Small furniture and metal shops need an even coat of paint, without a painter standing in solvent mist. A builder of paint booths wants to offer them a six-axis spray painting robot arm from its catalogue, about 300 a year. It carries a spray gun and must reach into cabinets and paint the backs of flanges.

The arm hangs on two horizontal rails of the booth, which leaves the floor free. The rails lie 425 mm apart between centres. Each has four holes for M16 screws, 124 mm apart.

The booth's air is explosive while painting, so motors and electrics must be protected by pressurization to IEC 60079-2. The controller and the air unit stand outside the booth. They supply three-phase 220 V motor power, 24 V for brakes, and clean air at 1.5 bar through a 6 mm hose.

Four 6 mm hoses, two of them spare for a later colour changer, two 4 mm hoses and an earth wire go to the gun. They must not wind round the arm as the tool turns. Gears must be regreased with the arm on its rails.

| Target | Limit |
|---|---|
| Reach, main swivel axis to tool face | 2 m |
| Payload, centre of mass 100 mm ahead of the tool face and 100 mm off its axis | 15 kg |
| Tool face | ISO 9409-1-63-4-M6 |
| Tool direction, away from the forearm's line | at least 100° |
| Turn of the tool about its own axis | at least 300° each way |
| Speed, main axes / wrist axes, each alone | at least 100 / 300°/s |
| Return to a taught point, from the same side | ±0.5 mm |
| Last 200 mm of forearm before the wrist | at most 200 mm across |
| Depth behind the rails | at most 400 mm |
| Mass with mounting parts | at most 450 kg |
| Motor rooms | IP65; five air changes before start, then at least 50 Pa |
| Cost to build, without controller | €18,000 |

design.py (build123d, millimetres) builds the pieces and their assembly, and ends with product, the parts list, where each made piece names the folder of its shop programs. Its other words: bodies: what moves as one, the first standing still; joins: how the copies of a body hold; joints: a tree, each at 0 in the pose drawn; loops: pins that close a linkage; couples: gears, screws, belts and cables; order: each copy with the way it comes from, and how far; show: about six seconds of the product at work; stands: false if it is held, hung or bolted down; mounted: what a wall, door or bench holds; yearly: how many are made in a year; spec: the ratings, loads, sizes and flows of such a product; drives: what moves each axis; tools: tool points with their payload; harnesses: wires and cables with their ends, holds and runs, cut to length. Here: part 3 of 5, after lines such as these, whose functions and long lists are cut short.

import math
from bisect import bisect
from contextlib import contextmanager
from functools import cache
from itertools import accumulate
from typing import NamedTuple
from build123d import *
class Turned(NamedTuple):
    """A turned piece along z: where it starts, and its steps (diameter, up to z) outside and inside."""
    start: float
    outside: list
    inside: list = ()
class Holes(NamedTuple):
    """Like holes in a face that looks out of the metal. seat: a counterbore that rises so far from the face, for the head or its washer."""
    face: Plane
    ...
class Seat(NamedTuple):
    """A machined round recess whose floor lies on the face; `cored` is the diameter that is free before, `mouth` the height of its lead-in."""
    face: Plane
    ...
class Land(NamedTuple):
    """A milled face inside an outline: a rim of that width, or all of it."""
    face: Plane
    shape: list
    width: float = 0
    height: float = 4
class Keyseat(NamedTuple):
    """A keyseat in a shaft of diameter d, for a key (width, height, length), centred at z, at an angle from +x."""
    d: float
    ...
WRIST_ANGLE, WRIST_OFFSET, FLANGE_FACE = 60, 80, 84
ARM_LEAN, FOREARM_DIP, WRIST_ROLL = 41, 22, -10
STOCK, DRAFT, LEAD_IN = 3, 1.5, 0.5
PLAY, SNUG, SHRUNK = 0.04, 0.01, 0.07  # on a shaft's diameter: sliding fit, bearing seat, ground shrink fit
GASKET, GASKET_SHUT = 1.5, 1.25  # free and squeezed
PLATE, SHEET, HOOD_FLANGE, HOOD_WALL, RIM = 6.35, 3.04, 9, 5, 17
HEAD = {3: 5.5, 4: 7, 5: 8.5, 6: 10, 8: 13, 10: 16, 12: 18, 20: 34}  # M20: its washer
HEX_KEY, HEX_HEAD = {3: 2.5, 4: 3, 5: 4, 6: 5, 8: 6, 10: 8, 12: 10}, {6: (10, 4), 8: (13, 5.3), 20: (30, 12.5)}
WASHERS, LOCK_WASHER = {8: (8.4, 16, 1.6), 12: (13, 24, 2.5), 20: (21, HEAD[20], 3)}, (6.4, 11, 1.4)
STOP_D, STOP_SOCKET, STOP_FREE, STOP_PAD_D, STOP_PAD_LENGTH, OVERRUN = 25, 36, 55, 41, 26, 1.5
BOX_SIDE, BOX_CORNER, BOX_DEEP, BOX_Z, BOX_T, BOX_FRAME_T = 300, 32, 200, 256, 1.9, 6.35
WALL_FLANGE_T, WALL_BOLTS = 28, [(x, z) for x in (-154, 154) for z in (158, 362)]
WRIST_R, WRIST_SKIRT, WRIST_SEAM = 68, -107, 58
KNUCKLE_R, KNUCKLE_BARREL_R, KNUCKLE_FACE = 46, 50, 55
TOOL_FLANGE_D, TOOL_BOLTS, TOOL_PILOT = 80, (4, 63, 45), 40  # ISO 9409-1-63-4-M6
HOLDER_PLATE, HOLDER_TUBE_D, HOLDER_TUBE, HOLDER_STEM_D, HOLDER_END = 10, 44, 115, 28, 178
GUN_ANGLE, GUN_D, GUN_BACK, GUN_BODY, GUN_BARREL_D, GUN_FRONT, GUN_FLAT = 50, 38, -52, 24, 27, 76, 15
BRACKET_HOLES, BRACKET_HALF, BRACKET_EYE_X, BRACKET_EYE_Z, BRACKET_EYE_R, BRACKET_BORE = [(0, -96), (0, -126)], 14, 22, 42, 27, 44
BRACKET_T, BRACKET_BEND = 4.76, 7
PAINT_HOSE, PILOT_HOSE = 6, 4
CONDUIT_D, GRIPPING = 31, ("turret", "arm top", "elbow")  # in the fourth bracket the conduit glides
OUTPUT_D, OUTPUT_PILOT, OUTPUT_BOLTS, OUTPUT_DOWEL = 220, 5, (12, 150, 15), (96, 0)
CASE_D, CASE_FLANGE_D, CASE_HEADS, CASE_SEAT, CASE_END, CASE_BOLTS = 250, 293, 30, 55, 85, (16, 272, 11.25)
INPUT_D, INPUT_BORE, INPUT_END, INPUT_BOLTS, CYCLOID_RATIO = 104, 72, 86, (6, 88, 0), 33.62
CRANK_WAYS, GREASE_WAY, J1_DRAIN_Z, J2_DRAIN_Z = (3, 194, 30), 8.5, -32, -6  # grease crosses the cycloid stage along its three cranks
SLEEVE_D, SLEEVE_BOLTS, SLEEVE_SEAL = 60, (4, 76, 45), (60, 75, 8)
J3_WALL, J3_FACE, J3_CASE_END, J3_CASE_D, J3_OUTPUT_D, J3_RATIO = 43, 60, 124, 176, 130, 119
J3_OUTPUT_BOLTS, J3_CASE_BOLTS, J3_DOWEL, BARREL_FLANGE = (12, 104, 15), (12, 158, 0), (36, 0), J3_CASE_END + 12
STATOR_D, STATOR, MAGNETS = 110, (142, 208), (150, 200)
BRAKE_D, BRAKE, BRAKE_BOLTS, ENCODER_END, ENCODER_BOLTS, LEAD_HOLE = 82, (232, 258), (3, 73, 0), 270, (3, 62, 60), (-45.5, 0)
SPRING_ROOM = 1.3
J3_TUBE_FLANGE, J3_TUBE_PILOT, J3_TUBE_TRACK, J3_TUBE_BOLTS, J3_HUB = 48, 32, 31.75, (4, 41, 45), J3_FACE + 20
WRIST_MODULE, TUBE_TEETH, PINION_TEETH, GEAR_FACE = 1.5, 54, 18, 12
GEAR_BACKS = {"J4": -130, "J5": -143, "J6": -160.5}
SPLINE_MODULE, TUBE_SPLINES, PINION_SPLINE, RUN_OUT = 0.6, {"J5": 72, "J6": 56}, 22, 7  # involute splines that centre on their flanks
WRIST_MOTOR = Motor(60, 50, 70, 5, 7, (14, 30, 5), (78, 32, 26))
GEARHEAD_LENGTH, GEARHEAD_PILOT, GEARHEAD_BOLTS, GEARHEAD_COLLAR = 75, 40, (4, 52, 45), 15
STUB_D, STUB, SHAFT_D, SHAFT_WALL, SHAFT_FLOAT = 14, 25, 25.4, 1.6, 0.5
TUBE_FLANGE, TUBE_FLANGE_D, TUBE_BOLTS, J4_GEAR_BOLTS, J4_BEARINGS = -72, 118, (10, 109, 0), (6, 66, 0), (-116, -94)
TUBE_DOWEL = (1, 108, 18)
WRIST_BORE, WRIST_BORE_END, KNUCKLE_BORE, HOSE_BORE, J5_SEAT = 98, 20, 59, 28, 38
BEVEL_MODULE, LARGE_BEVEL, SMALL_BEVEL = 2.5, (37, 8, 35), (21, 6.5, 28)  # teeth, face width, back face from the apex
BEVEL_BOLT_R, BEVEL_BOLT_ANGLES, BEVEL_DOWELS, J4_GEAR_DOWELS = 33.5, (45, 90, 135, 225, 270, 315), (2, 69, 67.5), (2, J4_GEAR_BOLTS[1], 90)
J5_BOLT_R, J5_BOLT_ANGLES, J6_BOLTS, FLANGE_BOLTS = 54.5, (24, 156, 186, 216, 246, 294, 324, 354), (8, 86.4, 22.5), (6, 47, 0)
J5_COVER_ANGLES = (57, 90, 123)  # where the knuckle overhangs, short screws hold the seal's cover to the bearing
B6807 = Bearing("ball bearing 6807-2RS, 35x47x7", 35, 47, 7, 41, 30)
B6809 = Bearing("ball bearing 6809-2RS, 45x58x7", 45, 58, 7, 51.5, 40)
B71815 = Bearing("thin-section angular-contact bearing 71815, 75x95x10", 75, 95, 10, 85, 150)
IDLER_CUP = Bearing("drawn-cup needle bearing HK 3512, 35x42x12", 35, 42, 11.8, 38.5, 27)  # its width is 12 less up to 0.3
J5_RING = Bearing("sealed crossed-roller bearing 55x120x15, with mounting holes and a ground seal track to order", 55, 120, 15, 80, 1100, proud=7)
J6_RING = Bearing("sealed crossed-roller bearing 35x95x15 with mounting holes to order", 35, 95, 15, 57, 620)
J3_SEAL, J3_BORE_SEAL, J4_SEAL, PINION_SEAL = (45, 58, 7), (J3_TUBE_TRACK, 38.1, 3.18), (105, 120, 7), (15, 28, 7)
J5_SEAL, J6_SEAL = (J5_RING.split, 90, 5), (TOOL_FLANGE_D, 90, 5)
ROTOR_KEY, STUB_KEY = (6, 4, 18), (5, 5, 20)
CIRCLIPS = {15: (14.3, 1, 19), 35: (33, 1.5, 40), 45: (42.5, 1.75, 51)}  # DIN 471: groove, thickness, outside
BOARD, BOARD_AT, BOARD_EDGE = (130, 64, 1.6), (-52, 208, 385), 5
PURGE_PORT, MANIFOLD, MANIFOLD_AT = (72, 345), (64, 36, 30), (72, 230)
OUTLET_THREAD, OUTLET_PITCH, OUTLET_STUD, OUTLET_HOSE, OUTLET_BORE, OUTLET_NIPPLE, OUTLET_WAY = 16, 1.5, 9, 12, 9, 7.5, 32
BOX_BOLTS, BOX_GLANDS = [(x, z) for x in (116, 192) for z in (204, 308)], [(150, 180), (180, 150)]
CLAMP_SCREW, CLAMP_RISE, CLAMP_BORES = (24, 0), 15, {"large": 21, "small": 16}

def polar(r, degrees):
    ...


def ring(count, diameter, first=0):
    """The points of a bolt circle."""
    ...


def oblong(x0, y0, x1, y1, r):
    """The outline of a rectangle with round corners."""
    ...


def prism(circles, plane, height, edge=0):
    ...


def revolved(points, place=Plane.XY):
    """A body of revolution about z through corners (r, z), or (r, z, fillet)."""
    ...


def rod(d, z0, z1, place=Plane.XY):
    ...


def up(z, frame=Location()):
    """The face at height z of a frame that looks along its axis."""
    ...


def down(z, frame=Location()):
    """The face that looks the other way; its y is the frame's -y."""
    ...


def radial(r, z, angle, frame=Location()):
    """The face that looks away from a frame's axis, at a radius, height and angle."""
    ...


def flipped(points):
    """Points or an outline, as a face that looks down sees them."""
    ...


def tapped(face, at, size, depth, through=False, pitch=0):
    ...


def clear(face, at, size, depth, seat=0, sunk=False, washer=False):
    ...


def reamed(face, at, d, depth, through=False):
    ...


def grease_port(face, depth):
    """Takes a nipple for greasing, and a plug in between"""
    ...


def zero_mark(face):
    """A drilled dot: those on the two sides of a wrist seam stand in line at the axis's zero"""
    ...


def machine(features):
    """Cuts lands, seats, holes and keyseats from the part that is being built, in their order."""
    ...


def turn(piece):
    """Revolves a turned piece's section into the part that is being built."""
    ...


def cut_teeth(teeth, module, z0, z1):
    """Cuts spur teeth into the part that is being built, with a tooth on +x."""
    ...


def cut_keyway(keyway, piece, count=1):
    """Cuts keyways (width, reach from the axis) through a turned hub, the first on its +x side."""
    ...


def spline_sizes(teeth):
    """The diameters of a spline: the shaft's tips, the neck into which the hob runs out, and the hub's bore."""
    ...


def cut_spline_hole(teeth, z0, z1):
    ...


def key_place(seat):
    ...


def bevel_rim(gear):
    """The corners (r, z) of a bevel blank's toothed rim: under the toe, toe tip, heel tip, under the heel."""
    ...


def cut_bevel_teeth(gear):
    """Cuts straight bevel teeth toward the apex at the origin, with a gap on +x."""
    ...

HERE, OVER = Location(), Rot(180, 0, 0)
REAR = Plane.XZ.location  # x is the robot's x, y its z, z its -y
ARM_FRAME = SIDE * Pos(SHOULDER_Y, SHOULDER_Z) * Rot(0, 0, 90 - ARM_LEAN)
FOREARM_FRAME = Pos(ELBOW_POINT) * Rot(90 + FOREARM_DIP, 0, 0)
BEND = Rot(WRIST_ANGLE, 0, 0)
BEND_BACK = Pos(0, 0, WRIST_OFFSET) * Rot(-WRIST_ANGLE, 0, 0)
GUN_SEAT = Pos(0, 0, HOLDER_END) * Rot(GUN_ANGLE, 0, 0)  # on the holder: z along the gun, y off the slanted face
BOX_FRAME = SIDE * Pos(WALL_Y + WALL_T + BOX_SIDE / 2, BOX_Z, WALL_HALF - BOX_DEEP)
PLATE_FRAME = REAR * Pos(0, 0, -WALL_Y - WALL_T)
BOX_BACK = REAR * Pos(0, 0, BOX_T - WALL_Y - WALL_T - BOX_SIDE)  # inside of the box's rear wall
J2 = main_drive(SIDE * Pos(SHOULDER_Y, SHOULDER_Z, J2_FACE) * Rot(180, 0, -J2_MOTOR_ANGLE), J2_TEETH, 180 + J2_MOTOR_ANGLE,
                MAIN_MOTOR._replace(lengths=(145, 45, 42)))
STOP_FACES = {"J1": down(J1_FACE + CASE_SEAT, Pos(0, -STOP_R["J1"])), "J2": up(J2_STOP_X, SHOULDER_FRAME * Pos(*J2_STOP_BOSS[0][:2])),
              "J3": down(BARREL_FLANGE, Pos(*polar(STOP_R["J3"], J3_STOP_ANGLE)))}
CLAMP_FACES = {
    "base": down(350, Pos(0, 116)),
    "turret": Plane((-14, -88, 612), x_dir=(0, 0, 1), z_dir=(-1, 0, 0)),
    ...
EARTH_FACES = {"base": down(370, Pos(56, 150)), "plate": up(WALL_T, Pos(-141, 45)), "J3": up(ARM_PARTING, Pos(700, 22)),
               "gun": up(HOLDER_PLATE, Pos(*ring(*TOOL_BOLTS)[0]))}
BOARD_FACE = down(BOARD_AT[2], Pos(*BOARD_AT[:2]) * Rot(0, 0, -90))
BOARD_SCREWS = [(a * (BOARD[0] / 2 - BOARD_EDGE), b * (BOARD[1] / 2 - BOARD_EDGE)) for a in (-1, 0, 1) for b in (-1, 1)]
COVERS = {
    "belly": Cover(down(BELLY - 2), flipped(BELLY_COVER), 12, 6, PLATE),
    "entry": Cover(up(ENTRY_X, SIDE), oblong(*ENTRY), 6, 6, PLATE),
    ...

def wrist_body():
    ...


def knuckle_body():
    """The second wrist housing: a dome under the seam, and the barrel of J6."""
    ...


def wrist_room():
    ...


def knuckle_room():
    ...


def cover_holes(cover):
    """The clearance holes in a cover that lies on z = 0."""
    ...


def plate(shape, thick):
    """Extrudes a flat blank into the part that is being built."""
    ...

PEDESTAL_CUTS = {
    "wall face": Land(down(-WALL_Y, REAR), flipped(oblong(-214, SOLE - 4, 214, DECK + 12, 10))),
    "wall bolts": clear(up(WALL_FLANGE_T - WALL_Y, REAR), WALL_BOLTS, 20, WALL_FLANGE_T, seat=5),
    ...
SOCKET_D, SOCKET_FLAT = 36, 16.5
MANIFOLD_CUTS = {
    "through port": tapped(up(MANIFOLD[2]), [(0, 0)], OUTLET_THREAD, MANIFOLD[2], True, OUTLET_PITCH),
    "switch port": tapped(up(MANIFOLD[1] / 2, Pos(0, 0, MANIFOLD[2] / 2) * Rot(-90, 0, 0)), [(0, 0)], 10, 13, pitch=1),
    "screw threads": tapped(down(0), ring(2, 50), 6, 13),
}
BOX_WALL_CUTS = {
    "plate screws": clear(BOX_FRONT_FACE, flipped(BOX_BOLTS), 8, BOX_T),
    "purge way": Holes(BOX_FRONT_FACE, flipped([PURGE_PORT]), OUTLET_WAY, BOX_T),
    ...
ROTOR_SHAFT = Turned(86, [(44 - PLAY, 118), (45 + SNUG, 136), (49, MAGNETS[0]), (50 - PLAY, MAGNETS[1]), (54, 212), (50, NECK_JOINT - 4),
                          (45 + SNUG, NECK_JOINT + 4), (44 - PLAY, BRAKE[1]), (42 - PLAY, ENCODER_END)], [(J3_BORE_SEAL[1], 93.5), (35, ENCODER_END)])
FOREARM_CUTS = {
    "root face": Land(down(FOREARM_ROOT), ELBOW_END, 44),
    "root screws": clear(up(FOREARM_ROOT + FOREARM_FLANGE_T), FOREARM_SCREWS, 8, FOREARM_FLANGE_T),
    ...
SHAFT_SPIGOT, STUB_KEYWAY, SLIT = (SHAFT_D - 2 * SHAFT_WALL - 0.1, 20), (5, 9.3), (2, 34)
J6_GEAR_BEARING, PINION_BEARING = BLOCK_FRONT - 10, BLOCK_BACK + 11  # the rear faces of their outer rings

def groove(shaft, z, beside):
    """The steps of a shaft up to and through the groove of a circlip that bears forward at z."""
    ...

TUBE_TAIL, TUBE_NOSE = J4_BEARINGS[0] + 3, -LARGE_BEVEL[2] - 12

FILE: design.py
OUTER_TUBE = Turned(TUBE_TAIL, [(B71815.bore + SNUG, J4_BEARINGS[1] + B71815.width), (82, TUBE_FLANGE - 6), (TUBE_FLANGE_D + SNUG, TUBE_FLANGE),
                                (66, TUBE_NOSE)],
                    [(B6809.seat, TUBE_TAIL + B6809.width), (54, TUBE_NOSE - B6809.width), (B6809.seat, TUBE_NOSE)])
OUTER_TUBE_CUTS = {"wrist screws": clear(down(TUBE_FLANGE - 6), ring(*TUBE_BOLTS), 4, 6), "gear threads": tapped(down(TUBE_TAIL), ring(*J4_GEAR_BOLTS), 4, 11),
                   "gear dowels": reamed(down(TUBE_TAIL), ring(*J4_GEAR_DOWELS), 5, 9), "wrist dowel": reamed(down(TUBE_FLANGE - 6), ring(*TUBE_DOWEL), 5, 6, True)}


def make_outer_tube():
    """Turns the first wrist housing"""
    with BuildPart() as part:
        turn(OUTER_TUBE)
        machine(OUTER_TUBE_CUTS)
    return part.part


J6_HUB_END = J6_GEAR_BEARING - 4.5
TUBE_CLIPS = {"J5": (45, GEAR_BACKS["J5"]), "J6": (35, J6_HUB_END)}  # the circlip behind each splined gear


def splined_tail(axis):
    """The steps of a tube under its gear: the spline with the circlip's groove, and the neck."""
    (tip, neck, _), front = spline_sizes(TUBE_SPLINES[axis]), GEAR_BACKS[axis] + GEAR_FACE
    return [*groove(*TUBE_CLIPS[axis], tip), (tip, front), (neck, front + RUN_OUT)]


BEVEL_SCREWS, BEVEL_FACE = [polar(BEVEL_BOLT_R, angle) for angle in BEVEL_BOLT_ANGLES], up(-LARGE_BEVEL[2], Rot(0, 0, 90 + WRIST_ROLL))
MIDDLE_TUBE = Turned(GEAR_BACKS["J5"] - 4.5, [*splined_tail("J5"), (45 + SNUG, TUBE_NOSE), (49, TUBE_NOSE + 2), (78, -LARGE_BEVEL[2]),
                                              (J5_RING.bore - PLAY, -SMALL_BEVEL[2])],
                     [(37, -SMALL_BEVEL[2] - B6807.width - 2), (43, -SMALL_BEVEL[2] - B6807.width), (B6807.seat, -SMALL_BEVEL[2])])
MIDDLE_TUBE_CUTS = {"bevel threads": tapped(BEVEL_FACE, BEVEL_SCREWS, 4, 10, True), "bevel dowels": reamed(BEVEL_FACE, ring(*BEVEL_DOWELS), 5, 10, True)}


def make_middle_tube():
    """Drives J5"""
    with BuildPart() as part:
        turn(MIDDLE_TUBE)
        machine(MIDDLE_TUBE_CUTS)
        cut_teeth(TUBE_SPLINES["J5"], SPLINE_MODULE, MIDDLE_TUBE.start, GEAR_BACKS["J5"] + GEAR_FACE)
    return part.part


BEVEL_SEAT_D, BEVEL_SEAT = 34, 15  # a small bevel's bore, and where its shaft ends, from the apex
LINER_SEAL, LINER_GROOVE = (28.3, 1.78), (30.8, 17.5, 19.65)  # X-ring; its groove in each tube's mouth: diameter, and both walls from the apex


def sealed_mouth(apex, way):
    """The steps of a hose bore up to and through the groove of a liner's seal, ahead of a bend's apex (way 1) or behind it (-1)."""
    z0, z1 = sorted(apex + way * z for z in LINER_GROOVE[1:])
    return [(HOSE_BORE, z0), (LINER_GROOVE[0], z1)]


INNER_TUBE = Turned(J6_HUB_END - 4.5, [*splined_tail("J6"), (35 + SNUG, -SMALL_BEVEL[2]), (BEVEL_SEAT_D + SHRUNK, -BEVEL_SEAT)],
                    [*sealed_mouth(0, -1), (HOSE_BORE, -BEVEL_SEAT)])


def make_inner_tube():
    """Drives J6; the hoses pass through it"""
    with BuildPart() as part:
        turn(INNER_TUBE)
        cut_teeth(TUBE_SPLINES["J6"], SPLINE_MODULE, INNER_TUBE.start, GEAR_BACKS["J6"] + GEAR_FACE)
    return part.part


LINER_D, LINER_BORE, LINER_LEGS = HOSE_BORE - 0.1, 25, (OVER, BEND)
LINER_HALF, LINER_SHOULDER, LINER_END = 19, 9.5, 23.5
LINER_SPIGOT = Turned(LINER_SHOULDER - LEAD_IN, [(32, BEVEL_SEAT - 0.3), (LINER_D, LINER_END)])
LINER_BALL, LINER_FLARE = 17, 14.5  # at a bend the bores flare into a ball, so that the hoses cut the corner on a wide arc
FLARE_R = LINER_BORE / 2 + LINER_FLARE
FLARE_Z = math.sqrt((LINER_BALL + LINER_FLARE) ** 2 - FLARE_R ** 2)
BORE_LINER_LENGTH = -INNER_TUBE.start - LINER_END - 2.5
BORE_LINER = Turned(-4, [(38, 0), (LINER_D, BORE_LINER_LENGTH)], [(LINER_BORE, BORE_LINER_LENGTH)])


def make_bore_liner():
    """Guards the hoses all along the turning inner tube"""
    with BuildPart() as part:
        turn(BORE_LINER)
    return part.part


def make_bend_liner():
    """Leads the hoses round a bend of the wrist and shuts the gear room: its turned spigots are journals in the two tubes, and the tracks of their seals"""
    bore = LINER_BORE / 2
    with BuildPart() as part:
        Cylinder(LINER_HALF, 2 * LINER_HALF, rotation=(0, 90, 0))
        with Locations(*LINER_LEGS):
            Box(2 * LINER_HALF, 2 * LINER_HALF, LINER_HALF, align=(Align.CENTER, Align.CENTER, Align.MIN))
        for place in LINER_LEGS:
            split(bisect_by=down(LINER_SHOULDER, place))
        add([place * make_turned(LINER_SPIGOT) for place in LINER_LEGS])
        Sphere(LINER_BALL + 0.01, rotation=(0, 90, 0), mode=Mode.SUBTRACT)
        for place in LINER_LEGS:
            with BuildSketch(Plane(place * Plane.XZ.location)):
                Polygon((0, 0), (FLARE_R, FLARE_Z), (bore, FLARE_Z), (bore, LINER_END - 3), (bore + LEAD_IN, LINER_END), (0, LINER_END), align=None)
                with Locations((FLARE_R, FLARE_Z)):
                    Circle(LINER_FLARE, mode=Mode.SUBTRACT)
            revolve(axis=Axis(place), mode=Mode.SUBTRACT)
    return part.part


TUBE_GEAR_D = WRIST_MODULE * (TUBE_TEETH + 2)
GEAR_FRONTS = {"J4": J4_BEARINGS[0], "J5": GEAR_BACKS["J5"] + GEAR_FACE, "J6": GEAR_BACKS["J6"] + GEAR_FACE}
TUBE_GEARS = {
    "J4": Turned(GEAR_BACKS["J4"], [(TUBE_GEAR_D, GEAR_FRONTS["J4"]), (B71815.bore - PLAY, TUBE_TAIL)], [(54, TUBE_TAIL)]),
    "J5": Turned(GEAR_BACKS["J5"], [(TUBE_GEAR_D, GEAR_FRONTS["J5"]), (49.5, TUBE_TAIL)],
                 [(spline_sizes(TUBE_SPLINES["J5"])[2], GEAR_FRONTS["J5"]), (B6809.bore + PLAY, TUBE_TAIL)]),
    "J6": Turned(J6_HUB_END, [*groove(45, J6_GEAR_BEARING, 45 + SNUG), (45 + SNUG, J6_GEAR_BEARING + B6809.width), (49, GEAR_BACKS["J6"]),
                              (TUBE_GEAR_D, GEAR_FRONTS["J6"])], [(spline_sizes(TUBE_SPLINES["J6"])[2], GEAR_FRONTS["J6"])]),
}
J4_GEAR_CUTS = {"screw holes": clear(down(GEAR_BACKS["J4"] + 6.5), ring(*J4_GEAR_BOLTS), 4, TUBE_TAIL - GEAR_BACKS["J4"] - 6.5, seat=6.5),
                "dowels": reamed(down(GEAR_BACKS["J4"]), ring(*J4_GEAR_DOWELS), 5, TUBE_TAIL - GEAR_BACKS["J4"], True)}


def make_tube_gear(axis):
    """The spur wheel on the tail of a nested tube: J4's is screwed and dowelled, the others are splined"""
    with BuildPart() as part:
        turn(TUBE_GEARS[axis])
        if axis in TUBE_SPLINES:
            cut_spline_hole(TUBE_SPLINES[axis], TUBE_GEARS[axis].start, GEAR_FRONTS[axis])
        else:
            machine(J4_GEAR_CUTS)
        cut_teeth(TUBE_TEETH, WRIST_MODULE, GEAR_BACKS[axis], GEAR_FRONTS[axis])
    return part.part


# ---------------------------------------------------------------- wrist
THRUST_WASHER = (40, 50, 1)  # DIN 988; one behind each of the idler's bevels, whose thrusts cancel


def bevel_blank(gear):
    """The section (r, z) of a bevel gear's blank, from the bore at its front round to the bore at its back."""
    rim, back = bevel_rim(gear), gear[2]
    (toe, front), (heel, _) = rim[0], rim[3]
    if gear == LARGE_BEVEL:
        return [(J5_RING.bore / 2, back - 7), (toe, back - 7), *rim, (heel, back), (J5_RING.bore / 2 + LEAD_IN, back), (J5_RING.bore / 2, back - LEAD_IN)]
    hub, step = THRUST_WASHER[0] / 2 - 0.1, back - THRUST_WASHER[2] - 0.01
    return [(BEVEL_SEAT_D / 2, front), *rim, (heel, step), (hub, step), (hub, back), (BEVEL_SEAT_D / 2 + LEAD_IN, back), (BEVEL_SEAT_D / 2, back - LEAD_IN)]


BEVEL_CUTS = {
    LARGE_BEVEL: {"screw holes": clear(down(LARGE_BEVEL[2] - 7), BEVEL_SCREWS, 4, 7), "dowels": reamed(down(LARGE_BEVEL[2] - 7), ring(*BEVEL_DOWELS), 5, 7, True)},
    SMALL_BEVEL: {"set screw": tapped(up(24.5, Pos(0, 0, SMALL_BEVEL[2] - 5) * Rot(-90, 0, 0)), [(0, 0)], 4, 8, True)},
}


def make_bevel(gear):
    """A straight bevel gear with a pitch cone of 60 degrees and its apex at the origin"""
    with BuildPart() as part:
        add(revolved(bevel_blank(gear)))
        machine(BEVEL_CUTS[gear])
        cut_bevel_teeth(gear)
    return part.part


J5_SCREWS, J5_COVER_SCREWS = ([polar(J5_BOLT_R, angle) for angle in angles] for angles in (J5_BOLT_ANGLES, J5_COVER_ANGLES))
J4_SEAT_FACE, J4_SEAT_DEPTH = down(TUBE_FLANGE, Rot(0, 0, -WRIST_ROLL)), 7
SKIRT_DEPTH = TUBE_FLANGE - J4_SEAT_DEPTH - WRIST_SKIRT
# The seats of J4 and J5 centre the two sides of the bevel meshes, and are bored to fits without play
WRIST_CUTS = {
    "skirt face": Land(down(WRIST_SKIRT), [(0, 0, WRIST_R)], 12),
    "seal seat": Seat(down(TUBE_FLANGE - J4_SEAT_DEPTH), J4_SEAL[1], SKIRT_DEPTH, mouth=SKIRT_DEPTH),
    "J4 seat": Seat(down(TUBE_FLANGE), TUBE_FLANGE_D, J4_SEAT_DEPTH, mouth=J4_SEAT_DEPTH),
    "J4 bevel room": Seat(down(-WRIST_BORE_END), WRIST_BORE, -TUBE_FLANGE - WRIST_BORE_END),
    "J4 threads": tapped(J4_SEAT_FACE, ring(*TUBE_BOLTS), 4, 12),
    "J4 dowel": reamed(J4_SEAT_FACE, ring(*TUBE_DOWEL), 5, 8),
    "seam face": Land(up(WRIST_SEAM, BEND), [(0, 0, WRIST_R)], 12),
    "J5 seat": Seat(up(J5_SEAT, BEND), J5_RING.seat, WRIST_SEAM - J5_SEAT, mouth=WRIST_SEAM - J5_SEAT),
    "J5 bevel room": Seat(up(WRIST_BORE_END, BEND), WRIST_BORE, J5_SEAT - WRIST_BORE_END),
    "J5 threads": tapped(up(J5_SEAT, BEND), J5_SCREWS, 4, 11.5),
    "grease inlet": grease_port(radial(WRIST_R, -48, 207), 20),
    "grease outlet": grease_port(radial(WRIST_R, 0, 160), 14),
    "J4 mark": zero_mark(radial(WRIST_R, WRIST_SKIRT + 4, 180)),
    "J5 mark": zero_mark(radial(WRIST_R - 1, WRIST_SEAM - 4, 180, BEND)),
}


def make_wrist_housing():
    with BuildPart() as part:
        add(wrist_body())
        add(wrist_room(), mode=Mode.SUBTRACT)
        machine(WRIST_CUTS)
    return part.part


J5_COVER = Turned(J5_SEAT + J5_RING.width, [(J5_RING.seat - 2 * PLAY, WRIST_SEAM)], [(J5_SEAL[1], WRIST_SEAM)])
J5_COVER_CUTS = {f"{name} screws": clear(up(WRIST_SEAM), at, 4, WRIST_SEAM - J5_COVER.start, sunk=True)
                 for name, at in (("housing", J5_SCREWS), ("bearing", J5_COVER_SCREWS))}


def make_j5_seal_cover():
    """Covers J5's bearing, flush with the seam, and holds a lip seal that lies under the knuckle"""
    with BuildPart() as part:
        turn(J5_COVER)
        machine(J5_COVER_CUTS)
    return part.part


QUARTER = Rot(0, 0, 90)
KNUCKLE_CUTS = {
    "seam face": Land(down(WRIST_SEAM + 0.5), [(0, 0, KNUCKLE_R + 2)], 20),
    "J5 seat": Seat(down(WRIST_SEAM + 2), J5_RING.split + PLAY, 1.5, KNUCKLE_BORE, 1.5),
    "J5 threads": tapped(down(WRIST_SEAM + 2, QUARTER), BEVEL_SCREWS, 4, 9.5),
    "J5 dowels": reamed(down(WRIST_SEAM + 2, QUARTER), ring(*BEVEL_DOWELS), 5, 8),
    "barrel face": Land(up(KNUCKLE_FACE + 2, BEND_BACK), [(0, 0, KNUCKLE_BARREL_R - 1)], 22, STOCK + 0.2),
    "J6 seat": Seat(up(KNUCKLE_FACE, BEND_BACK), J6_RING.outside + PLAY, 2, KNUCKLE_BORE - 1, 2),
    "J6 threads": tapped(up(KNUCKLE_FACE, BEND_BACK), ring(*J6_BOLTS), 3, 8),
    "grease inlet": grease_port(radial(KNUCKLE_R - 1.4, WRIST_OFFSET, 180), 16),  # the old grease leaves through the idler's bearings
    "J5 mark": zero_mark(radial(KNUCKLE_R - 0.4, WRIST_SEAM + 5, 180)),
    "J6 mark": zero_mark(radial(KNUCKLE_BARREL_R, KNUCKLE_FACE - 3, 180, BEND_BACK)),
}


def make_knuckle():
    with BuildPart() as part:
        add(knuckle_body())
        add(knuckle_room(), mode=Mode.SUBTRACT)
        machine(KNUCKLE_CUTS)
    return part.part


IDLER_ENDS = SMALL_BEVEL[2], WRIST_OFFSET - SMALL_BEVEL[2]
IDLER_HOUSING = Turned(IDLER_ENDS[0], [(J5_RING.bore - PLAY, LARGE_BEVEL[2]), (78, J5_SEAT), (J5_RING.bore - PLAY, IDLER_ENDS[1])],
                       [(IDLER_CUP.seat, IDLER_ENDS[1])])
IDLER_HOUSING_CUTS = {"screw holes": clear(down(LARGE_BEVEL[2]), BEVEL_SCREWS, 4, J5_SEAT - LARGE_BEVEL[2]),
                      "dowels": reamed(down(LARGE_BEVEL[2]), ring(*BEVEL_DOWELS), 5, J5_SEAT - LARGE_BEVEL[2], True)}

IDLER_TUBE = Turned(BEVEL_SEAT, [(BEVEL_SEAT_D + SHRUNK, IDLER_ENDS[0]), (IDLER_CUP.bore - SNUG, IDLER_ENDS[1]),
                                 (BEVEL_SEAT_D + SHRUNK, WRIST_OFFSET - BEVEL_SEAT)],
                    [*sealed_mouth(0, 1), *sealed_mouth(WRIST_OFFSET, -1), (HOSE_BORE, WRIST_OFFSET - BEVEL_SEAT)])


def make_idler_housing():
    """Centres the large bevel on J5's bearing, and carries the idler"""
    with BuildPart() as part:
        turn(IDLER_HOUSING)
        machine(IDLER_HOUSING_CUTS)
    return part.part


def make_idler_tube():
    """Carries J6's drive along J5, with a bevel at each end; needles run on its hardened middle"""
    with BuildPart() as part:
        turn(IDLER_TUBE)
    return part.part


FLANGE_BACK, TOOL_DOWEL = KNUCKLE_FACE + J6_RING.width, (0, TOOL_BOLTS[1] / 2)
TOOL_FLANGE = Turned(BEVEL_SEAT, [(BEVEL_SEAT_D + SHRUNK, SMALL_BEVEL[2]), (J6_RING.bore - PLAY, FLANGE_BACK), (56, FLANGE_BACK + 0.5), (TOOL_FLANGE_D, FLANGE_FACE)],
                     [*sealed_mouth(0, 1), (HOSE_BORE, FLANGE_FACE - 5), (TOOL_PILOT, FLANGE_FACE)])
TOOL_FLANGE_CUTS = {
    "bearing threads": tapped(down(FLANGE_BACK), ring(*FLANGE_BOLTS), 4, 6.5),
    "tool threads": tapped(up(FLANGE_FACE), ring(*TOOL_BOLTS), 6, 9.5),  # ISO 9409-1-63-4-M6; blind, as they lie inside the seal
    "tool dowel": reamed(up(FLANGE_FACE), [TOOL_DOWEL], 6, 7),
    "J6 mark": zero_mark(radial(TOOL_FLANGE_D / 2, FLANGE_FACE - 4, 180)),
}


def make_tool_flange():
    with BuildPart() as part:
        turn(TOOL_FLANGE)
        machine(TOOL_FLANGE_CUTS)
    return part.part


J6_COVER = Turned(KNUCKLE_FACE + 2, [(2 * KNUCKLE_BARREL_R, FLANGE_BACK + 7)],
                  [(J6_RING.outside - SHRUNK, FLANGE_BACK + 0.5), (J6_SEAL[1], FLANGE_BACK + 5.5), (J6_SEAL[0] + 1, FLANGE_BACK + 7)])


def make_j6_seal_cover():
    """The bright ring behind the tool flange: it hoods J6's bearing and its screws, and holds a lip seal that runs on the flange's ground rim."""
    with BuildPart() as part:
        turn(J6_COVER)
    return part.part


GUN_HOLDER = Turned(-4, [(TOOL_PILOT - PLAY, 0), (TOOL_FLANGE_D, HOLDER_PLATE), (HOLDER_TUBE_D, HOLDER_TUBE), (HOLDER_STEM_D, HOLDER_END + 10)])
GUN_FACE, GUN_SCREWS = Plane(GUN_SEAT * Rot(-90, 0, 0)), [(-8.5, 5), (8.5, 5)]  # one on each side of the gun's needle
HOLDER_WINDOW = Land(up(-8, Rot(-90, 0, 0)), oblong(-11.5, -104, 11.5, -24, 9), height=31)
GUN_HOLDER_CUTS = {
    "hose way": Holes(down(-4), [(0, 0)], 25, 40, through=False),
    "flange screws": clear(up(HOLDER_PLATE), ring(*TOOL_BOLTS), 6, HOLDER_PLATE),
    "dowel": reamed(down(0), flipped([TOOL_DOWEL]), 6, HOLDER_PLATE, True),
    "hose window": HOLDER_WINDOW,
    "gun face": Land(GUN_FACE, [(0, 0, 22)], height=18),
    "gun threads": tapped(GUN_FACE, GUN_SCREWS, 5, 11),
}


def make_gun_holder():
    with BuildPart() as part:
        turn(GUN_HOLDER)
        machine(GUN_HOLDER_CUTS)
    return part.part


# ---------------------------------------------------------------- bought units, to their catalogue sizes


def annulus(bore, outside, z0, z1):
    return revolved([(bore / 2, z0), (outside / 2, z0), (outside / 2, z1), (bore / 2, z1)])


def hexagon(flats, z0, z1, mode=Mode.ADD):
    with BuildSketch(up(z0)) as sketch:
        RegularPolygon(flats / 2, 6, major_radius=False)
    extrude(sketch.sketch, z1 - z0, mode=mode)


def make_turned(piece, features=None):
    """A round bought part."""
    with BuildPart() as part:
        turn(piece)
        machine(features or {})
    return part.part


MAIN_OUTPUT = Turned(0, [(OUTPUT_D - PLAY, 18), (OUTPUT_D - 14, 72), (OUTPUT_D - PLAY, CASE_END - 2)],
                     [(SLEEVE_D, 12), (INPUT_D + 12.1, 70), (INPUT_D + 0.1, CASE_END - 2)])
MAIN_OUTPUT_CUTS = {"bolts": tapped(down(0), ring(*OUTPUT_BOLTS), 12, 26), "dowel": reamed(down(0), [OUTPUT_DOWEL], 10, 10),
                    "sleeve": tapped(down(0), ring(*SLEEVE_BOLTS), 4, 8), "crank ways": Holes(up(CASE_END - 2), ring(*CRANK_WAYS), GREASE_WAY, CASE_END - 2)}
MAIN_INPUT = Turned(12.1, [(INPUT_D + 12, 69.9), (INPUT_D, INPUT_END)], [(INPUT_BORE, INPUT_END)])
MAIN_INPUT_CUTS = {"gear": tapped(up(INPUT_END), ring(*INPUT_BOLTS), 6, 12)}
MAIN_CASE_CUTS = {"bolts": clear(down(CASE_HEADS), ring(*CASE_BOLTS), 10, CASE_SEAT - CASE_HEADS)}


def make_main_case():
    """The pin ring, with a notch in its flange for each screw's head."""
    with BuildPart() as part:
        turn(Turned(OUTPUT_PILOT + 2, [(CASE_FLANGE_D, CASE_SEAT), (CASE_D - PLAY, CASE_END)],
                    [(OUTPUT_D + 0.06, 18.03), (OUTPUT_D - 13.9, 71.97), (OUTPUT_D + 0.06, CASE_END)]))
        with BuildSketch():
            with PolarLocations(CASE_BOLTS[1] / 2 + 10, CASE_BOLTS[0], CASE_BOLTS[2]):
                SlotOverall(39, 19)
        extrude(amount=CASE_HEADS, mode=Mode.SUBTRACT)
        machine(MAIN_CASE_CUTS)
    return part.part


# Hollow-shaft cycloidal reducer, frameless motor, brake and encoder of J3
J3_CASE = Turned(J3_FACE + 6, [(J3_CASE_D, J3_CASE_END)], [(J3_OUTPUT_D + 0.02, 84.03), (J3_OUTPUT_D - 9.9, 107.97), (J3_OUTPUT_D + 0.02, J3_CASE_END)])
J3_CASE_CUTS = {"bolts": tapped(up(J3_CASE_END), ring(*J3_CASE_BOLTS), 8, 16)}
J3_OUTPUT = Turned(J3_FACE, [(J3_OUTPUT_D - PLAY, 84), (J3_OUTPUT_D - 10, 108), (J3_OUTPUT_D - PLAY, 118)], [(J3_TUBE_PILOT, J3_HUB), (62.1, 118)])
J3_OUTPUT_CUTS = {"bolts": tapped(down(J3_FACE), ring(*J3_OUTPUT_BOLTS), 8, 19), "dowel": reamed(down(J3_FACE), [J3_DOWEL], 6, 7),
                  "tube": tapped(down(J3_FACE), ring(*J3_TUBE_BOLTS), 3, 8)}
J3_INPUT, ROTOR_KEYWAY = Turned(J3_HUB + 0.1, [(62, 118)], [(35, ROTOR_SHAFT.start), (44, 118)]), (6, 24)
J3_STATOR = Turned(STATOR[0], [(STATOR_D - 0.08, STATOR[1])], [(68, STATOR[1])])
J3_MAGNETS = Turned(MAGNETS[0], [(66, MAGNETS[1])], [(50, MAGNETS[1])])
J3_BRAKE = Turned(BRAKE[0], [(BRAKE_D, BRAKE[1])], [(56.2, BRAKE[1] - 2), (47, BRAKE[1])])
J3_BRAKE_CUTS = {"screws": clear(up(BRAKE[1] - 5), ring(*BRAKE_BOLTS), 4, BRAKE[1] - 5 - BRAKE[0], seat=5),
                 "encoder": tapped(up(BRAKE[1]), ring(*ENCODER_BOLTS), 3, 7)}
BRAKE_SOCKET, ENCODER_SOCKET = Rot(0, 0, 30) * Pos(0, 37.6, BRAKE[1]), Rot(0, 0, 160) * Pos(0, 31, ENCODER_END - 1)
J3_BRAKE_HUB = Turned(BRAKE[0] + 0.3, [(56, BRAKE[1] - 2.3)], [(44, BRAKE[1] - 2.3)])
J3_ENCODER = Turned(BRAKE[1], [(70, ENCODER_END - 1)], [(54.4, ENCODER_END - 1)])
J3_ENCODER_CUTS = {"screws": clear(up(ENCODER_END - 1), ring(*ENCODER_BOLTS), 3, ENCODER_END - 1 - BRAKE[1])}
J3_ENCODER_RING = Turned(BRAKE[1] + 1, [(54, ENCODER_END - 1)], [(42, ENCODER_END - 1)])


PLUGS = {"Mega-Fit 2x3": (18.4, 13, 11), "Mini-Fit 2x3": (13.8, 9.6, 9), "Micro-Fit 2x4": (12.9, 6.9, 6), "JST PH 2": (5.8, 4.5, 5), "JST GH 7": (10, 4.2, 3.5)}


def cut_socket(mouth, plug):
    """Cuts the room for a standard plug from the part that is being built."""
    wide, high, deep = PLUGS[plug]
    with Locations(mouth):
        Box(wide + 0.2, high + 0.2, 2 * deep, mode=Mode.SUBTRACT)


def make_plugged(piece, features, mouth, plug):
    """A round bought part with a socket."""
    with BuildPart() as part:
        add(make_turned(piece, features))
        cut_socket(mouth, plug)
    return part.part


def make_keyed(piece):
    """A bought hub with the keyway of J3's shaft."""
    with BuildPart() as part:
        turn(piece)
        cut_keyway(ROTOR_KEYWAY, piece)
    return part.part


# Servos: the flange's face on z = 0, the shaft toward -z
def motor_screws(motor):
    return clear(up(motor.flange), ring(4, motor.bolts, 45), motor.screw, motor.flange)


def motor_frame(motor, z0, z1):
    """A length of a servo's square frame, its corners chamfered for the screws."""
    with BuildSketch(up(z0)) as sketch:
        Rectangle(motor.side, motor.side)
        chamfer(sketch.vertices(), motor.side - (motor.bolts / 2 - HEAD[motor.screw] / 2 - 2) * math.sqrt(2))
    extrude(sketch.sketch, z1 - z0)


def make_servo_stator(motor):
    with BuildPart() as part:
        plate(oblong(-motor.side / 2, -motor.side / 2, motor.side / 2, motor.side / 2, motor.side / 14), motor.flange)
        motor_frame(motor, motor.flange, motor.lengths[0])
        add(rod(motor.pilot - PLAY, -3, 0))
        add([rod(motor.shaft[0] + 6.1, -3, motor.lengths[0]), rod(motor.side / 2 + 1, 15, motor.lengths[0] - 12)], mode=Mode.SUBTRACT)
        machine({"screws": motor_screws(motor)})
    return part.part


def make_servo_rotor(motor):
    """Shaft and key, magnets, brake disc and code disc."""
    (d, length, key), (stator, brake, _) = motor.shaft, motor.lengths
    with BuildPart() as part:
        turn(Turned(-length, [(d - 0.02, -5), (d + 6, 15.1), (motor.side / 2, stator - 12.1), (d + 6, stator + 5), (0.6 * motor.side, stator + 10),
                              (d, stator + brake + 5), (0.4 * motor.side, stator + brake + 7)]))
        add(key_place(Keyseat(d, -length / 2 - 3, (key, key, length - 10), 0.6 * key)) * make_key((key, key, length - 10)))
    return part.part


def make_servo_brake(motor):
    with BuildPart() as part:
        motor_frame(motor, 0, motor.lengths[1])
        add([rod(0.6 * motor.side + 2, 0, 10.3), rod(motor.shaft[0] + 2, 0, motor.lengths[1])], mode=Mode.SUBTRACT)
    return part.part


def servo_sockets(motor):
    """The mouths of the power and the encoder socket on a servo's end cap: in its end, or in its side on the longest motor."""
    if motor == J2.servo:
        return [Pos(0.32 * motor.side, y, motor.lengths[2] / 2 + 4) * Rot(0, 90, 90) for y in (14, -14)]
    return [Pos(x * motor.side, 0, motor.lengths[2]) * QUARTER for x in (-0.14, 0.15)]


def servo_plugs(motor):
    return "Mini-Fit 2x3" if motor == WRIST_MOTOR else "Mega-Fit 2x3", "Micro-Fit 2x4"


def make_servo_encoder(motor):
    half = 0.32 * motor.side
    with BuildPart() as part:
        add(prism(oblong(-half, -half, half, half, half / 3), up(0), motor.lengths[2], 2))
        add(rod(0.4 * motor.side + 2, 0, 8), mode=Mode.SUBTRACT)
        for mouth, plug in zip(servo_sockets(motor), servo_plugs(motor)):
            cut_socket(mouth, plug)
    return part.part


# Planetary gearheads of the wrist: the mounting face on z = 0, the shaft toward -z
GEARHEAD_CUTS = {"wall": tapped(down(0), ring(*GEARHEAD_BOLTS), 5, 10), "motor": tapped(up(GEARHEAD_LENGTH), ring(4, WRIST_MOTOR.bolts, 45), 5, 12)}
GEARHEAD_INPUT = Turned(30.1, [(32, GEARHEAD_LENGTH - 5)], [(STUB_D, GEARHEAD_LENGTH - 5)])


def make_gearhead():
    half = WRIST_MOTOR.side / 2
    with BuildPart() as part:
        add([rod(GEARHEAD_PILOT - PLAY, -3, 0), rod(2 * half - 1, 0, 52), prism(oblong(-half, -half, half, half, 4), up(52), GEARHEAD_LENGTH - 52)])
        add([rod(17.1, -3, 20), rod(32.1, 20, GEARHEAD_LENGTH), rod(WRIST_MOTOR.pilot, GEARHEAD_LENGTH - 3.5, GEARHEAD_LENGTH)], mode=Mode.SUBTRACT)
        machine(GEARHEAD_CUTS)
    return part.part


def make_gearhead_output():
    with BuildPart() as part:
        turn(Turned(-GEARHEAD_COLLAR - STUB, [(STUB_D - PLAY, -GEARHEAD_COLLAR), (17, 20.1), (32, 30)]))
        add(key_place(Keyseat(STUB_D, -GEARHEAD_COLLAR - STUB / 2, STUB_KEY, 3)) * make_key(STUB_KEY))
    return part.part


def make_gearhead_input():
    with BuildPart() as part:
        turn(GEARHEAD_INPUT)
        cut_keyway(STUB_KEYWAY, GEARHEAD_INPUT)
    return part.part


# Bearings stand on z = 0
RING_CUTS = {
    (J5_RING, "inner"): {"screws": clear(down(0, QUARTER), BEVEL_SCREWS, 4, J5_RING.width + J5_RING.proud),
                         "dowels": reamed(down(0, QUARTER), ring(*BEVEL_DOWELS), 5, J5_RING.width + J5_RING.proud, True)},
    (J5_RING, "outer"): {"screws": clear(up(J5_RING.width), J5_SCREWS, 4, J5_RING.width), "cover": tapped(up(J5_RING.width), J5_COVER_SCREWS, 4, 9)},
    (J6_RING, "inner"): {"screws": clear(down(0), ring(*FLANGE_BOLTS), 4, J6_RING.width)},
    (J6_RING, "outer"): {"screws": clear(up(J6_RING.width - 5.5), ring(*J6_BOLTS), 3, J6_RING.width - 5.5, seat=5.5)},  # M3 heads pass the tool flange's rim
}


def make_ring(bearing, which):
    seat, race = (bearing.bore / 2, bearing.split / 2) if which == "inner" else (bearing.outside / 2, bearing.split / 2 + 0.03)
    width, middle = bearing.width + bearing.proud * (which == "inner"), bearing.width / 2
    with BuildPart() as part:
        add(revolved([(seat, 0), (race, 0), (race, middle - 1), (race + 1, middle), (race, middle + 1), (race, width), (seat, width)]))
        chamfer(part.edges().filter_by(GeomType.CIRCLE).group_by(SortBy.RADIUS)[0 if which == "inner" else -1], 0.3)
        machine(RING_CUTS.get((bearing, which), {}))
    return part.part


def make_needle_cup(cup):
    """Its needles run on a hardened shaft."""
    return make_turned(Turned(0, [(cup.outside, cup.width)], [(cup.split, 1), (cup.bore + 0.02, cup.width)]))


def make_preload_spring():
    """A disc spring behind J3's floating bearing, drawn at its free height."""
    r, big, thick, high = 24, B6809.outside / 2 - 0.25, 0.5, SPRING_ROOM + 0.3
    return revolved([(big, 0), (big, thick), (r, high), (r, high - thick)])


def make_seal(shaft, outside, width):
    """A lip seal, open toward +z; its lip is drawn 0.2 into the shaft, its rim 0.1 into the bore."""
    r, big, wall = shaft / 2, outside / 2 + 0.1, min(1.5, width / 3)
    with BuildPart() as part:
        add(revolved([(r + 1, 0), (big, 0), (big, width), (big - wall, width), (big - wall, wall), (r + 1 + wall, wall), (r + 0.5 + wall, width - wall / 2),
                      (r + 0.5, width - wall / 2), (r - 0.2, width - wall)]))
    return part.part


def make_liner_seal():
    """An X-ring with four lips, drawn closed to the diameter at which it sits; groove and spigot squeeze it by 18%."""
    cord = LINER_SEAL[1]
    with BuildPart() as part:
        with BuildSketch(Plane.XZ):
            with Locations(((LINER_D + LINER_GROOVE[0]) / 4, 0)):
                Rectangle(0.75 * cord, 0.75 * cord)
                with GridLocations(0.6 * cord, 0.6 * cord, 2, 2):
                    Circle(0.2 * cord)
        revolve(axis=Axis.Z)
    return part.part


def make_circlip(inside, thick, outside, lug=0):
    with BuildPart() as part:
        add(annulus(inside, outside, 0, thick))
        if lug:
            with BuildSketch():
                with PolarLocations((inside + lug) / 2 + 0.1, 2, 162, 72):
                    Circle(lug / 2 - 0.1)
                    Circle(lug / 4, mode=Mode.SUBTRACT)
            extrude(amount=thick)
        with Locations((-outside / 2, 0)):
            Box(outside, inside / 8, 2 * thick, mode=Mode.SUBTRACT)
    return part.part


def make_key(key):
    """A round-ended key (width, height, length), after DIN 6885."""
    with BuildPart() as part:
        with BuildSketch():
            SlotOverall(key[2], key[0])
        extrude(amount=key[1])
    return part.part


def make_screw(standard, d, length):
    r, head = d / 2, HEAD[d] / 2
    tops = {
        "ISO4762": [(r, 0), (head, 0), (head, 0.9 * d), (head - 0.1 * d, d), (0, d)],
        "ISO7380": [(r, 0), (0.875 * d, 0), (0.875 * d, 0.08 * d), (0.79 * d, 0.22 * d), (0.38 * d, 0.55 * d), (0, 0.55 * d)],
        "ISO10642": [(r, -0.62 * d), (1.12 * d, 0), (0, 0)],
        "ISO4026": [(r, 0), (0, 0)],
        "ISO4017": [(r, 0), (0, 0)],
    }
    top = tops[standard][-1][1]
    with BuildPart() as part:
        add(revolved([(0, -length), (r - 0.5, -length), (r, 0.5 - length), *tops[standard]]))
        if standard == "ISO4017":
            hexagon(HEX_HEAD[d][0], 0, HEX_HEAD[d][1])
        else:
            hexagon(HEX_KEY[d] if standard == "ISO4762" else 0.55 * d, top - 0.45 * d, top, Mode.SUBTRACT)
    return part.part


def make_washer(bore, outside, thick):
    return annulus(bore, outside, 0, thick)


def make_dowel(d, length):
    return make_turned(Turned(0, [(d, length)]))


def make_fitting(thread, stud, flats, body, length, bore=0, shut=False):
    """A part that screws into a port: its stud toward -z, then a hexagon and a round body."""
    with BuildPart() as part:
        turn(Turned(-stud, [(thread, 0), (body, length)], [(bore, length)] if bore else ()))
        hexagon(flats, 0, 6)
        if bore and not shut:
            add(rod(bore, 0, 6), mode=Mode.SUBTRACT)
    return part.part


def make_outlet_fitting(flats, length, bore=OUTLET_BORE):
    """A part of the purge outlet, open from end to end."""
    return make_fitting(OUTLET_THREAD, OUTLET_STUD, flats, flats - 1, length, bore)


def make_grease_plug():
    with BuildPart() as part:
        turn(Turned(-8, [(10, 0)]))
        hexagon(5, -4, 0, Mode.SUBTRACT)
    return part.part


def make_lock_nut(thread, flats, thick):
    with BuildPart() as part:
        hexagon(flats, 0, thick)
        add(rod(thread, 0, thick), mode=Mode.SUBTRACT)
    return part.part


SOCKET_BACK, SOCKET_LENGTH, PLUG_LENGTH, FITTING_LENGTH, SWITCH_LENGTH, FLOW_SWITCH_LENGTH = -PLATE - 4, 22, 66, 20, 62, 44
FLOW_SWITCH_CUTS, FLOW_SOCKET = {"inlet": tapped(up(FLOW_SWITCH_LENGTH), [(0, 0)], OUTLET_THREAD, OUTLET_STUD + 1, pitch=OUTLET_PITCH)}, radial(26, 26, 90)


def make_socket():
    """A jam-nut socket: its flange lies behind the entry plate, and its thread has a flat."""
    with BuildPart() as part:
        turn(Turned(SOCKET_BACK, [(42, -PLATE), (SOCKET_D, SOCKET_LENGTH)]))
        with Locations((0, SOCKET_FLAT, -PLATE)):
            Box(SOCKET_D, 3, PLATE + SOCKET_LENGTH, align=(Align.CENTER, Align.MIN, Align.MIN), mode=Mode.SUBTRACT)
    return part.part


def make_flow_switch():
    """An in-line switch, with its M12 socket on one side."""
    with BuildPart() as part:
        add(rod(14, -18, 0, FLOW_SOCKET))
        add(make_outlet_fitting(24, FLOW_SWITCH_LENGTH))
        machine(FLOW_SWITCH_CUTS)
    return part.part


def tube_bush(bore, outside):
    """A nylon bush that snaps into a tube's mouth, so that the harness meets no metal edge"""
    return Turned(-8, [(bore + 0.08, 0), (outside - 1, 2)], [(bore - 3, 2)])


CABLE_PLUG = Turned(8, [(42, 30), (34, 52), (27, PLUG_LENGTH)])
CABLE_PLUG_CUTS = {"ring nut": Seat(down(SOCKET_LENGTH), 36, SOCKET_LENGTH - CABLE_PLUG.start)}
HOSE_BUSH = Turned(-5, [(34, -4), (25.4, 10)], [(17, 10)])  # its collar is caught between flange and holder
HOSE_COUPLING = Turned(-36, [(9, -26), (12, -10), (10.5, 0)], [(3, 0)])
STOP_PAD = Turned(STOP_FREE - STOP_PAD_LENGTH, [(STOP_PAD_D, STOP_FREE)], [(STOP_D - 0.4, STOP_FREE)])
GROMMET = Turned(-3, [(BRACKET_BORE + 6, 0), (BRACKET_BORE, BRACKET_T), (BRACKET_BORE + 6, BRACKET_T + 3)], [(CONDUIT_D, BRACKET_T + 3)])
GLIDE_RING = GROMMET._replace(inside=[(BRACKET_BORE - 3, BRACKET_T + 3)])


def make_cable_clamp(size):
    """A rubber-lined clamp after DIN 3016: its tab lies on z = 0, and the bundle runs along y."""
    bore = CLAMP_BORES[size]
    with BuildPart() as part:
        with BuildSketch(Plane.XZ):
            with Locations((0, CLAMP_RISE)):
                Circle(CLAMP_RISE - 0.5)
                Circle(bore / 2, mode=Mode.SUBTRACT)
            Rectangle(CLAMP_SCREW[0] + 8, 2, align=(Align.MIN, Align.MIN))
        extrude(amount=7.5, both=True)
        machine({"screw": clear(up(2), [CLAMP_SCREW], 6, 2)})
    return part.part


TIE_MOUNT = (19, 6)


def make_tie_mount():
    """A cradle for a cable tie, bonded with epoxy."""
    side, high = TIE_MOUNT
    with BuildPart() as part:
        plate(oblong(-side / 2, -side / 2, side / 2, side / 2, 2), 1.5)
        Box(7, 10, high, align=(Align.CENTER, Align.CENTER, Align.MIN))
        with Locations((0, 0, high / 2)):
            Box(7, 6, high - 3, mode=Mode.SUBTRACT)
    return part.part


HOSE_CLAMP_HIGH, HOSE_CLAMP_HALF, HOSE_CLAMP_BORE = 36, 15, 25.4
GUIDE_BUSH = Turned(-10, [(HOSE_CLAMP_BORE + 0.05, 0), (34, 4)], [(23, 4)])


def make_hose_clamp():
    """An aluminium block clamp after DIN 3015, a size too large: it guides the hoses and lets them twist."""
    with BuildPart() as part:
        add(prism(oblong(-25, -HOSE_CLAMP_HALF, 25, HOSE_CLAMP_HALF, 5), up(0), HOSE_CLAMP_HIGH, 2))
        add(rod(HOSE_CLAMP_BORE, -HOSE_CLAMP_HALF, HOSE_CLAMP_HALF, Pos(0, 0, HOSE_CLAMP_HIGH / 2) * Rot(90, 0, 0)), mode=Mode.SUBTRACT)
        machine({"screws": clear(up(HOSE_CLAMP_HIGH), FOREARM_CUTS["hose clamp threads"].at, 6, HOSE_CLAMP_HIGH)})
    return part.part


# Each port's place, and its hose: paint, atomizing air, the air that pulls the needle, and the air that shapes the fan
GUN_PORTS = {name: (Pos(x, y, GUN_BACK + z) * Rot(180 - GUN_ANGLE, 0, 0), d)
             for name, x, y, z, d in (("paint", -7, 3, 12, PAINT_HOSE), ("air", 7, 3, 12, PAINT_HOSE), ("trigger", -17, 9, 17, PILOT_HOSE), ("fan", 17, 9, 17, PILOT_HOSE))}
GUN_KNOB = radial(GUN_BARREL_D / 2, GUN_FRONT - 20, 90, Pos(0, GUN_FLAT))
GUN_CUTS = {"screws": clear(up(26, Rot(-90, 0, 0)), GUN_SCREWS, 5, 26, seat=12)}


def make_spray_gun():
    """An automatic air-spray gun; its flat lies on y = 0, its ports look back to the flange, and a knob on its barrel trims the fan."""
    with BuildPart() as part:
        add(revolved([(0, GUN_BACK), (GUN_D / 2, GUN_BACK, 5), (GUN_D / 2, GUN_BODY, 3), (GUN_BARREL_D / 2, GUN_BODY + 3), (GUN_BARREL_D / 2, GUN_FRONT - 10),
                      (GUN_BARREL_D / 2 + 2, GUN_FRONT - 10), (GUN_BARREL_D / 2 + 2, GUN_FRONT), (0, GUN_FRONT)], Pos(0, GUN_FLAT)))
        split(bisect_by=Plane.ZX)
        add([rod(d + 4.6, -4, FITTING_LENGTH, port) for port, d in GUN_PORTS.values()])
        add(revolved([(0, -2), (4, -2), (4, 3), (8, 3), (8, 13, 2), (0, 13)], GUN_KNOB))
        machine(GUN_CUTS)
    return part.part


def make_air_cap():
    """The gun's nozzle, between the two horns that shape the fan."""
    with BuildPart() as part:
        add(revolved([(0.6, 0), (11, 0), (11, 6), (8, 18), (0.6, 18)]))
        with Locations((0, 0, 18)):
            Box(9, 24, 16, mode=Mode.SUBTRACT)
    return part.part


# ---------------------------------------------------------------- where each copy goes, in the order of assembly
PLACES, BODIES, JOINS, STEPS, SCREWS = {}, {"base": []}, [], [[]], {}


def step(names, place, travel):
    """One step of the order: the copies come in along the z of a place, from `travel` above it (below, if negative)."""
    way = Plane(place).z_dir * math.copysign(1, travel)
    STEPS[-1].append({"put": names, "from": [round(v, 6) for v in way], "travel": abs(travel)})


def copy(piece, body, place):
    PLACES.setdefault(piece, []).append(place)
    name = f"{piece}-{len(PLACES[piece])}"
    BODIES.setdefault(body, []).append(name)
    return name


def put(piece, body, places, travel, to=None, by="press"):
    """Fits one copy, or several side by side, and joins them to another copy."""
    places = places if isinstance(places, list) else [places]
    names = [copy(piece, body, place) for place in places]
    step(names, places[0], travel)
    JOINS.extend([name, to, by] for name in names if to)
    return names[0]


def put_unit(parts, place, travel):
    """Fits a bought unit: its parts are (piece, body, height)."""
    names = [copy(piece, body, place * Pos(0, 0, z)) for piece, body, z in parts]
    step(names, place, travel)
    return names


def put_screws(holes, length, body, frame, standard="ISO4762", reach=0):
    kind = {"ISO4762": "Screw", "ISO7380": "Button screw", "ISO10642": "Sunk screw", "ISO4026": "Set screw", "ISO4017": "Hexagon screw"}[standard]
    piece = f"{kind} M{holes.size}x{length}"
    SCREWS[piece] = f"{standard} M{holes.size}x{length}"
    return put(piece, body, [frame * place for place in holes.places], length + holes.seat + reach + 2)


def put_washers(holes, body, frame):
    """Lays a washer on each hole, and gives the holes as the screws' heads then find them."""
    put(f"Washer M{holes.size}", body, [frame * place for place in holes.places], 10)
    return holes._replace(face=holes.face.offset(WASHERS[holes.size][2]))


def put_earth(name, body, frame, reach, length=12):
    seat = frame * EARTH_FACES[name].location
    put("Earth lock washer", body, seat, reach)
    put_screws(clear(up(LOCK_WASHER[2]), [(0, 0)], 6, 2), length, body, seat, reach=reach)


def sideways(move):
    """The last step's copies come in across, before their straight way."""
    last = STEPS[-1][-1]
    last["path"] = [list(Vector(last.pop("from")) * last.pop("travel")), move]


def put_dowels(holes, length, deep, body, frame, to):
    put(f"Dowel {holes.d}x{length}", body, [frame * place * Pos(0, 0, -deep) for place in holes.places], length, to)


def put_bearing(name, inner, outer, place, travel):
    """inner, outer: (body, the copy that the ring is pressed on or in, or None). These are transition fits: shoulders and rings locate them"""
    rings = put_unit([(f"{name} inner ring", inner[0], 0), (f"{name} outer ring", outer[0], 0)], place, travel)
    JOINS.extend([ring_name, seat, "press"] for ring_name, (_, seat) in zip(rings, (inner, outer)) if seat)


def put_key(seat, body, frame):
    put("Key {}x{}x{}".format(*seat.key), body, frame * key_place(seat), 6)


def put_circlip(shaft, z, body, frame, travel):
    put(f"Circlip {shaft}", body, frame * Pos(0, 0, z - CIRCLIPS[shaft][1]), travel)


def put_stop(axis, body, frame, to):
    seat = frame * STOP_FACES[axis].location
    pin = put("Stop pin", body, seat, STOP_SOCKET + 4, to, "glue")  # retaining compound
    put("Stop pad", body, seat, STOP_PAD_LENGTH + 4, pin)


def put_grease_plugs(cuts, body, frame):
    for name in cuts:
        if "grease" in name:
            put("Grease plug", body, frame * cuts[name].places[0], 15)


def put_bushes(piece, body, frame, z0, z1, tube):
    for mouth in (down(z0), up(z1)):
        put(piece, body, frame * mouth.location, 12, tube)


def put_cover(name, piece, body, frame, length, standard="ISO4762"):
    cover = COVERS[name]
    seat = frame * cover.face.location
    put(f"{piece} gasket", body, seat * Pos(0, 0, (GASKET_SHUT - GASKET) / 2), cover.high + 20)
    put(piece, body, seat * Pos(0, 0, GASKET_SHUT), cover.high + 20)
    put_screws(cover_holes(cover), length, body, seat * Pos(0, 0, GASKET_SHUT), standard)


def put_clamp(name, size, body, frame, reach=20):
    seat = frame * CLAMP_FACES[name].location
    put(f"Cable clamp {size}", body, seat, reach)
    return put_screws(clear(up(2), [CLAMP_SCREW], 6, 2), 12, body, seat, reach=reach)


@contextmanager
def bench(name, place, travel):
    """What is put inside is built aside, and then fitted as one."""
    STEPS.append([])
    yield
    steps = STEPS.pop()
    STEPS[-1].append({"group": name, "steps": steps})
    step(["@" + name], place, travel)


# Machined faces between housings, reducers, motors and gearheads are closed with liquid gasket, ports with thread sealant
ENTRY_FRAME = COVERS["entry"].face.location * Pos(0, 0, GASKET_SHUT + PLATE)
MANIFOLD_FRAME = BOX_BACK * Pos(*MANIFOLD_AT)
GLAND_FRAMES = [BOX_FRAME * place for place in BOX_WALL_CUTS["gland holes"].places]
FLOW_FRAME = MANIFOLD_FRAME * Pos(0, 0, MANIFOLD[2])
SWITCH_FRAME = MANIFOLD_FRAME * MANIFOLD_CUTS["switch port"].places[0]
LINK_FRAMES = {"base": ("base", HERE), "turret": ("turret", HERE), "arm foot": ("lower arm", ARM_FRAME), "arm top": ("lower arm", ARM_FRAME),
               "elbow": ("forearm", FOREARM_FRAME)}


def build_base():
    put("Wall plate", "base", PLATE_FRAME, 50)
    with bench("pedestal", REAR, 40):
        pedestal = put("Pedestal", "base", HERE, 50)
        put_dowels(PEDESTAL_CUTS["J1 dowel"], 20, 11, "base", HERE, pedestal)
        put_screws(PEDESTAL_CUTS["ledge threads"], 10, "base", HERE, "ISO4017")
        put_grease_plugs(PEDESTAL_CUTS, "base", HERE)
        put("Air fitting", "base", PEDESTAL_CUTS["purge outlet"].places, 20)
        put("Encoder board", "base", BOARD_FACE.location, 300)
        put_screws(clear(up(BOARD[2]), BOARD_SCREWS, 3, BOARD[2]), 8, "base", BOARD_FACE.location, reach=300)
        put_clamp("base", "large", "base", HERE, 120)
        put_earth("base", "base", HERE, 300)
    put_earth("plate", "base", PLATE_FRAME, 20)
    for side in (-1, 1):
        bolts = PEDESTAL_CUTS["wall bolts"]._replace(at=[p for p in WALL_BOLTS if p[0] * side > 0], seat=0)
        raised = put_washers(bolts, "base", HERE)
        sideways([side * 100, 0, 0])
        put_screws(raised, 55, "base", HERE, "ISO4017")
        sideways([side * 100, 0, 0])
    with bench("purge box", PLATE_FRAME, -30):
        wall = put("Box wall", "base", BOX_FRAME, 50)
        put("Box end", "base", BOX_FRAME * Pos(0, 0, BOX_DEEP - BOX_T), 20, wall, "weld")  # TIG corner seams
        put("Box frame", "base", BOX_FRAME * Pos(0, 0, -BOX_FRAME_T), -20, wall, "weld")
        with bench("manifold", MANIFOLD_FRAME, 30):
            put("Manifold", "base", MANIFOLD_FRAME, 30)
            put("Flow switch", "base", FLOW_FRAME, 20)
            put("Air fitting", "base", FLOW_FRAME * Pos(0, 0, FLOW_SWITCH_LENGTH), 20)
            put("Pressure switch", "base", SWITCH_FRAME, 20)
        put_screws(BOX_WALL_CUTS["manifold screws"], 12, "base", BOX_FRAME)
        put("Relief valve", "base", MANIFOLD_FRAME * OVER, 20)
        put("Cable gland", "base", GLAND_FRAMES, 20)
        put("Gland nut", "base", [gland * OVER * Pos(0, 0, BOX_T) for gland in GLAND_FRAMES], 20)
    put_screws(clear(down(-BOX_T), flipped(BOX_BOLTS), 8, BOX_T), 14, "base", PLATE_FRAME, reach=30)
    sideways([-BOX_DEEP, 0, 0])


def put_servo(size, motor, body, rotor, place, turned_by):
    stator, brake, _ = motor.lengths
    parts = [(f"Servo {size} stator", body, place), (f"Servo {size} rotor", rotor, place * Rot(0, 0, turned_by)),
             (f"Servo {size} brake", body, place * Pos(0, 0, stator)), (f"Servo {size} encoder", body, place * Pos(0, 0, stator + brake))]
    return [copy(*part) for part in parts]
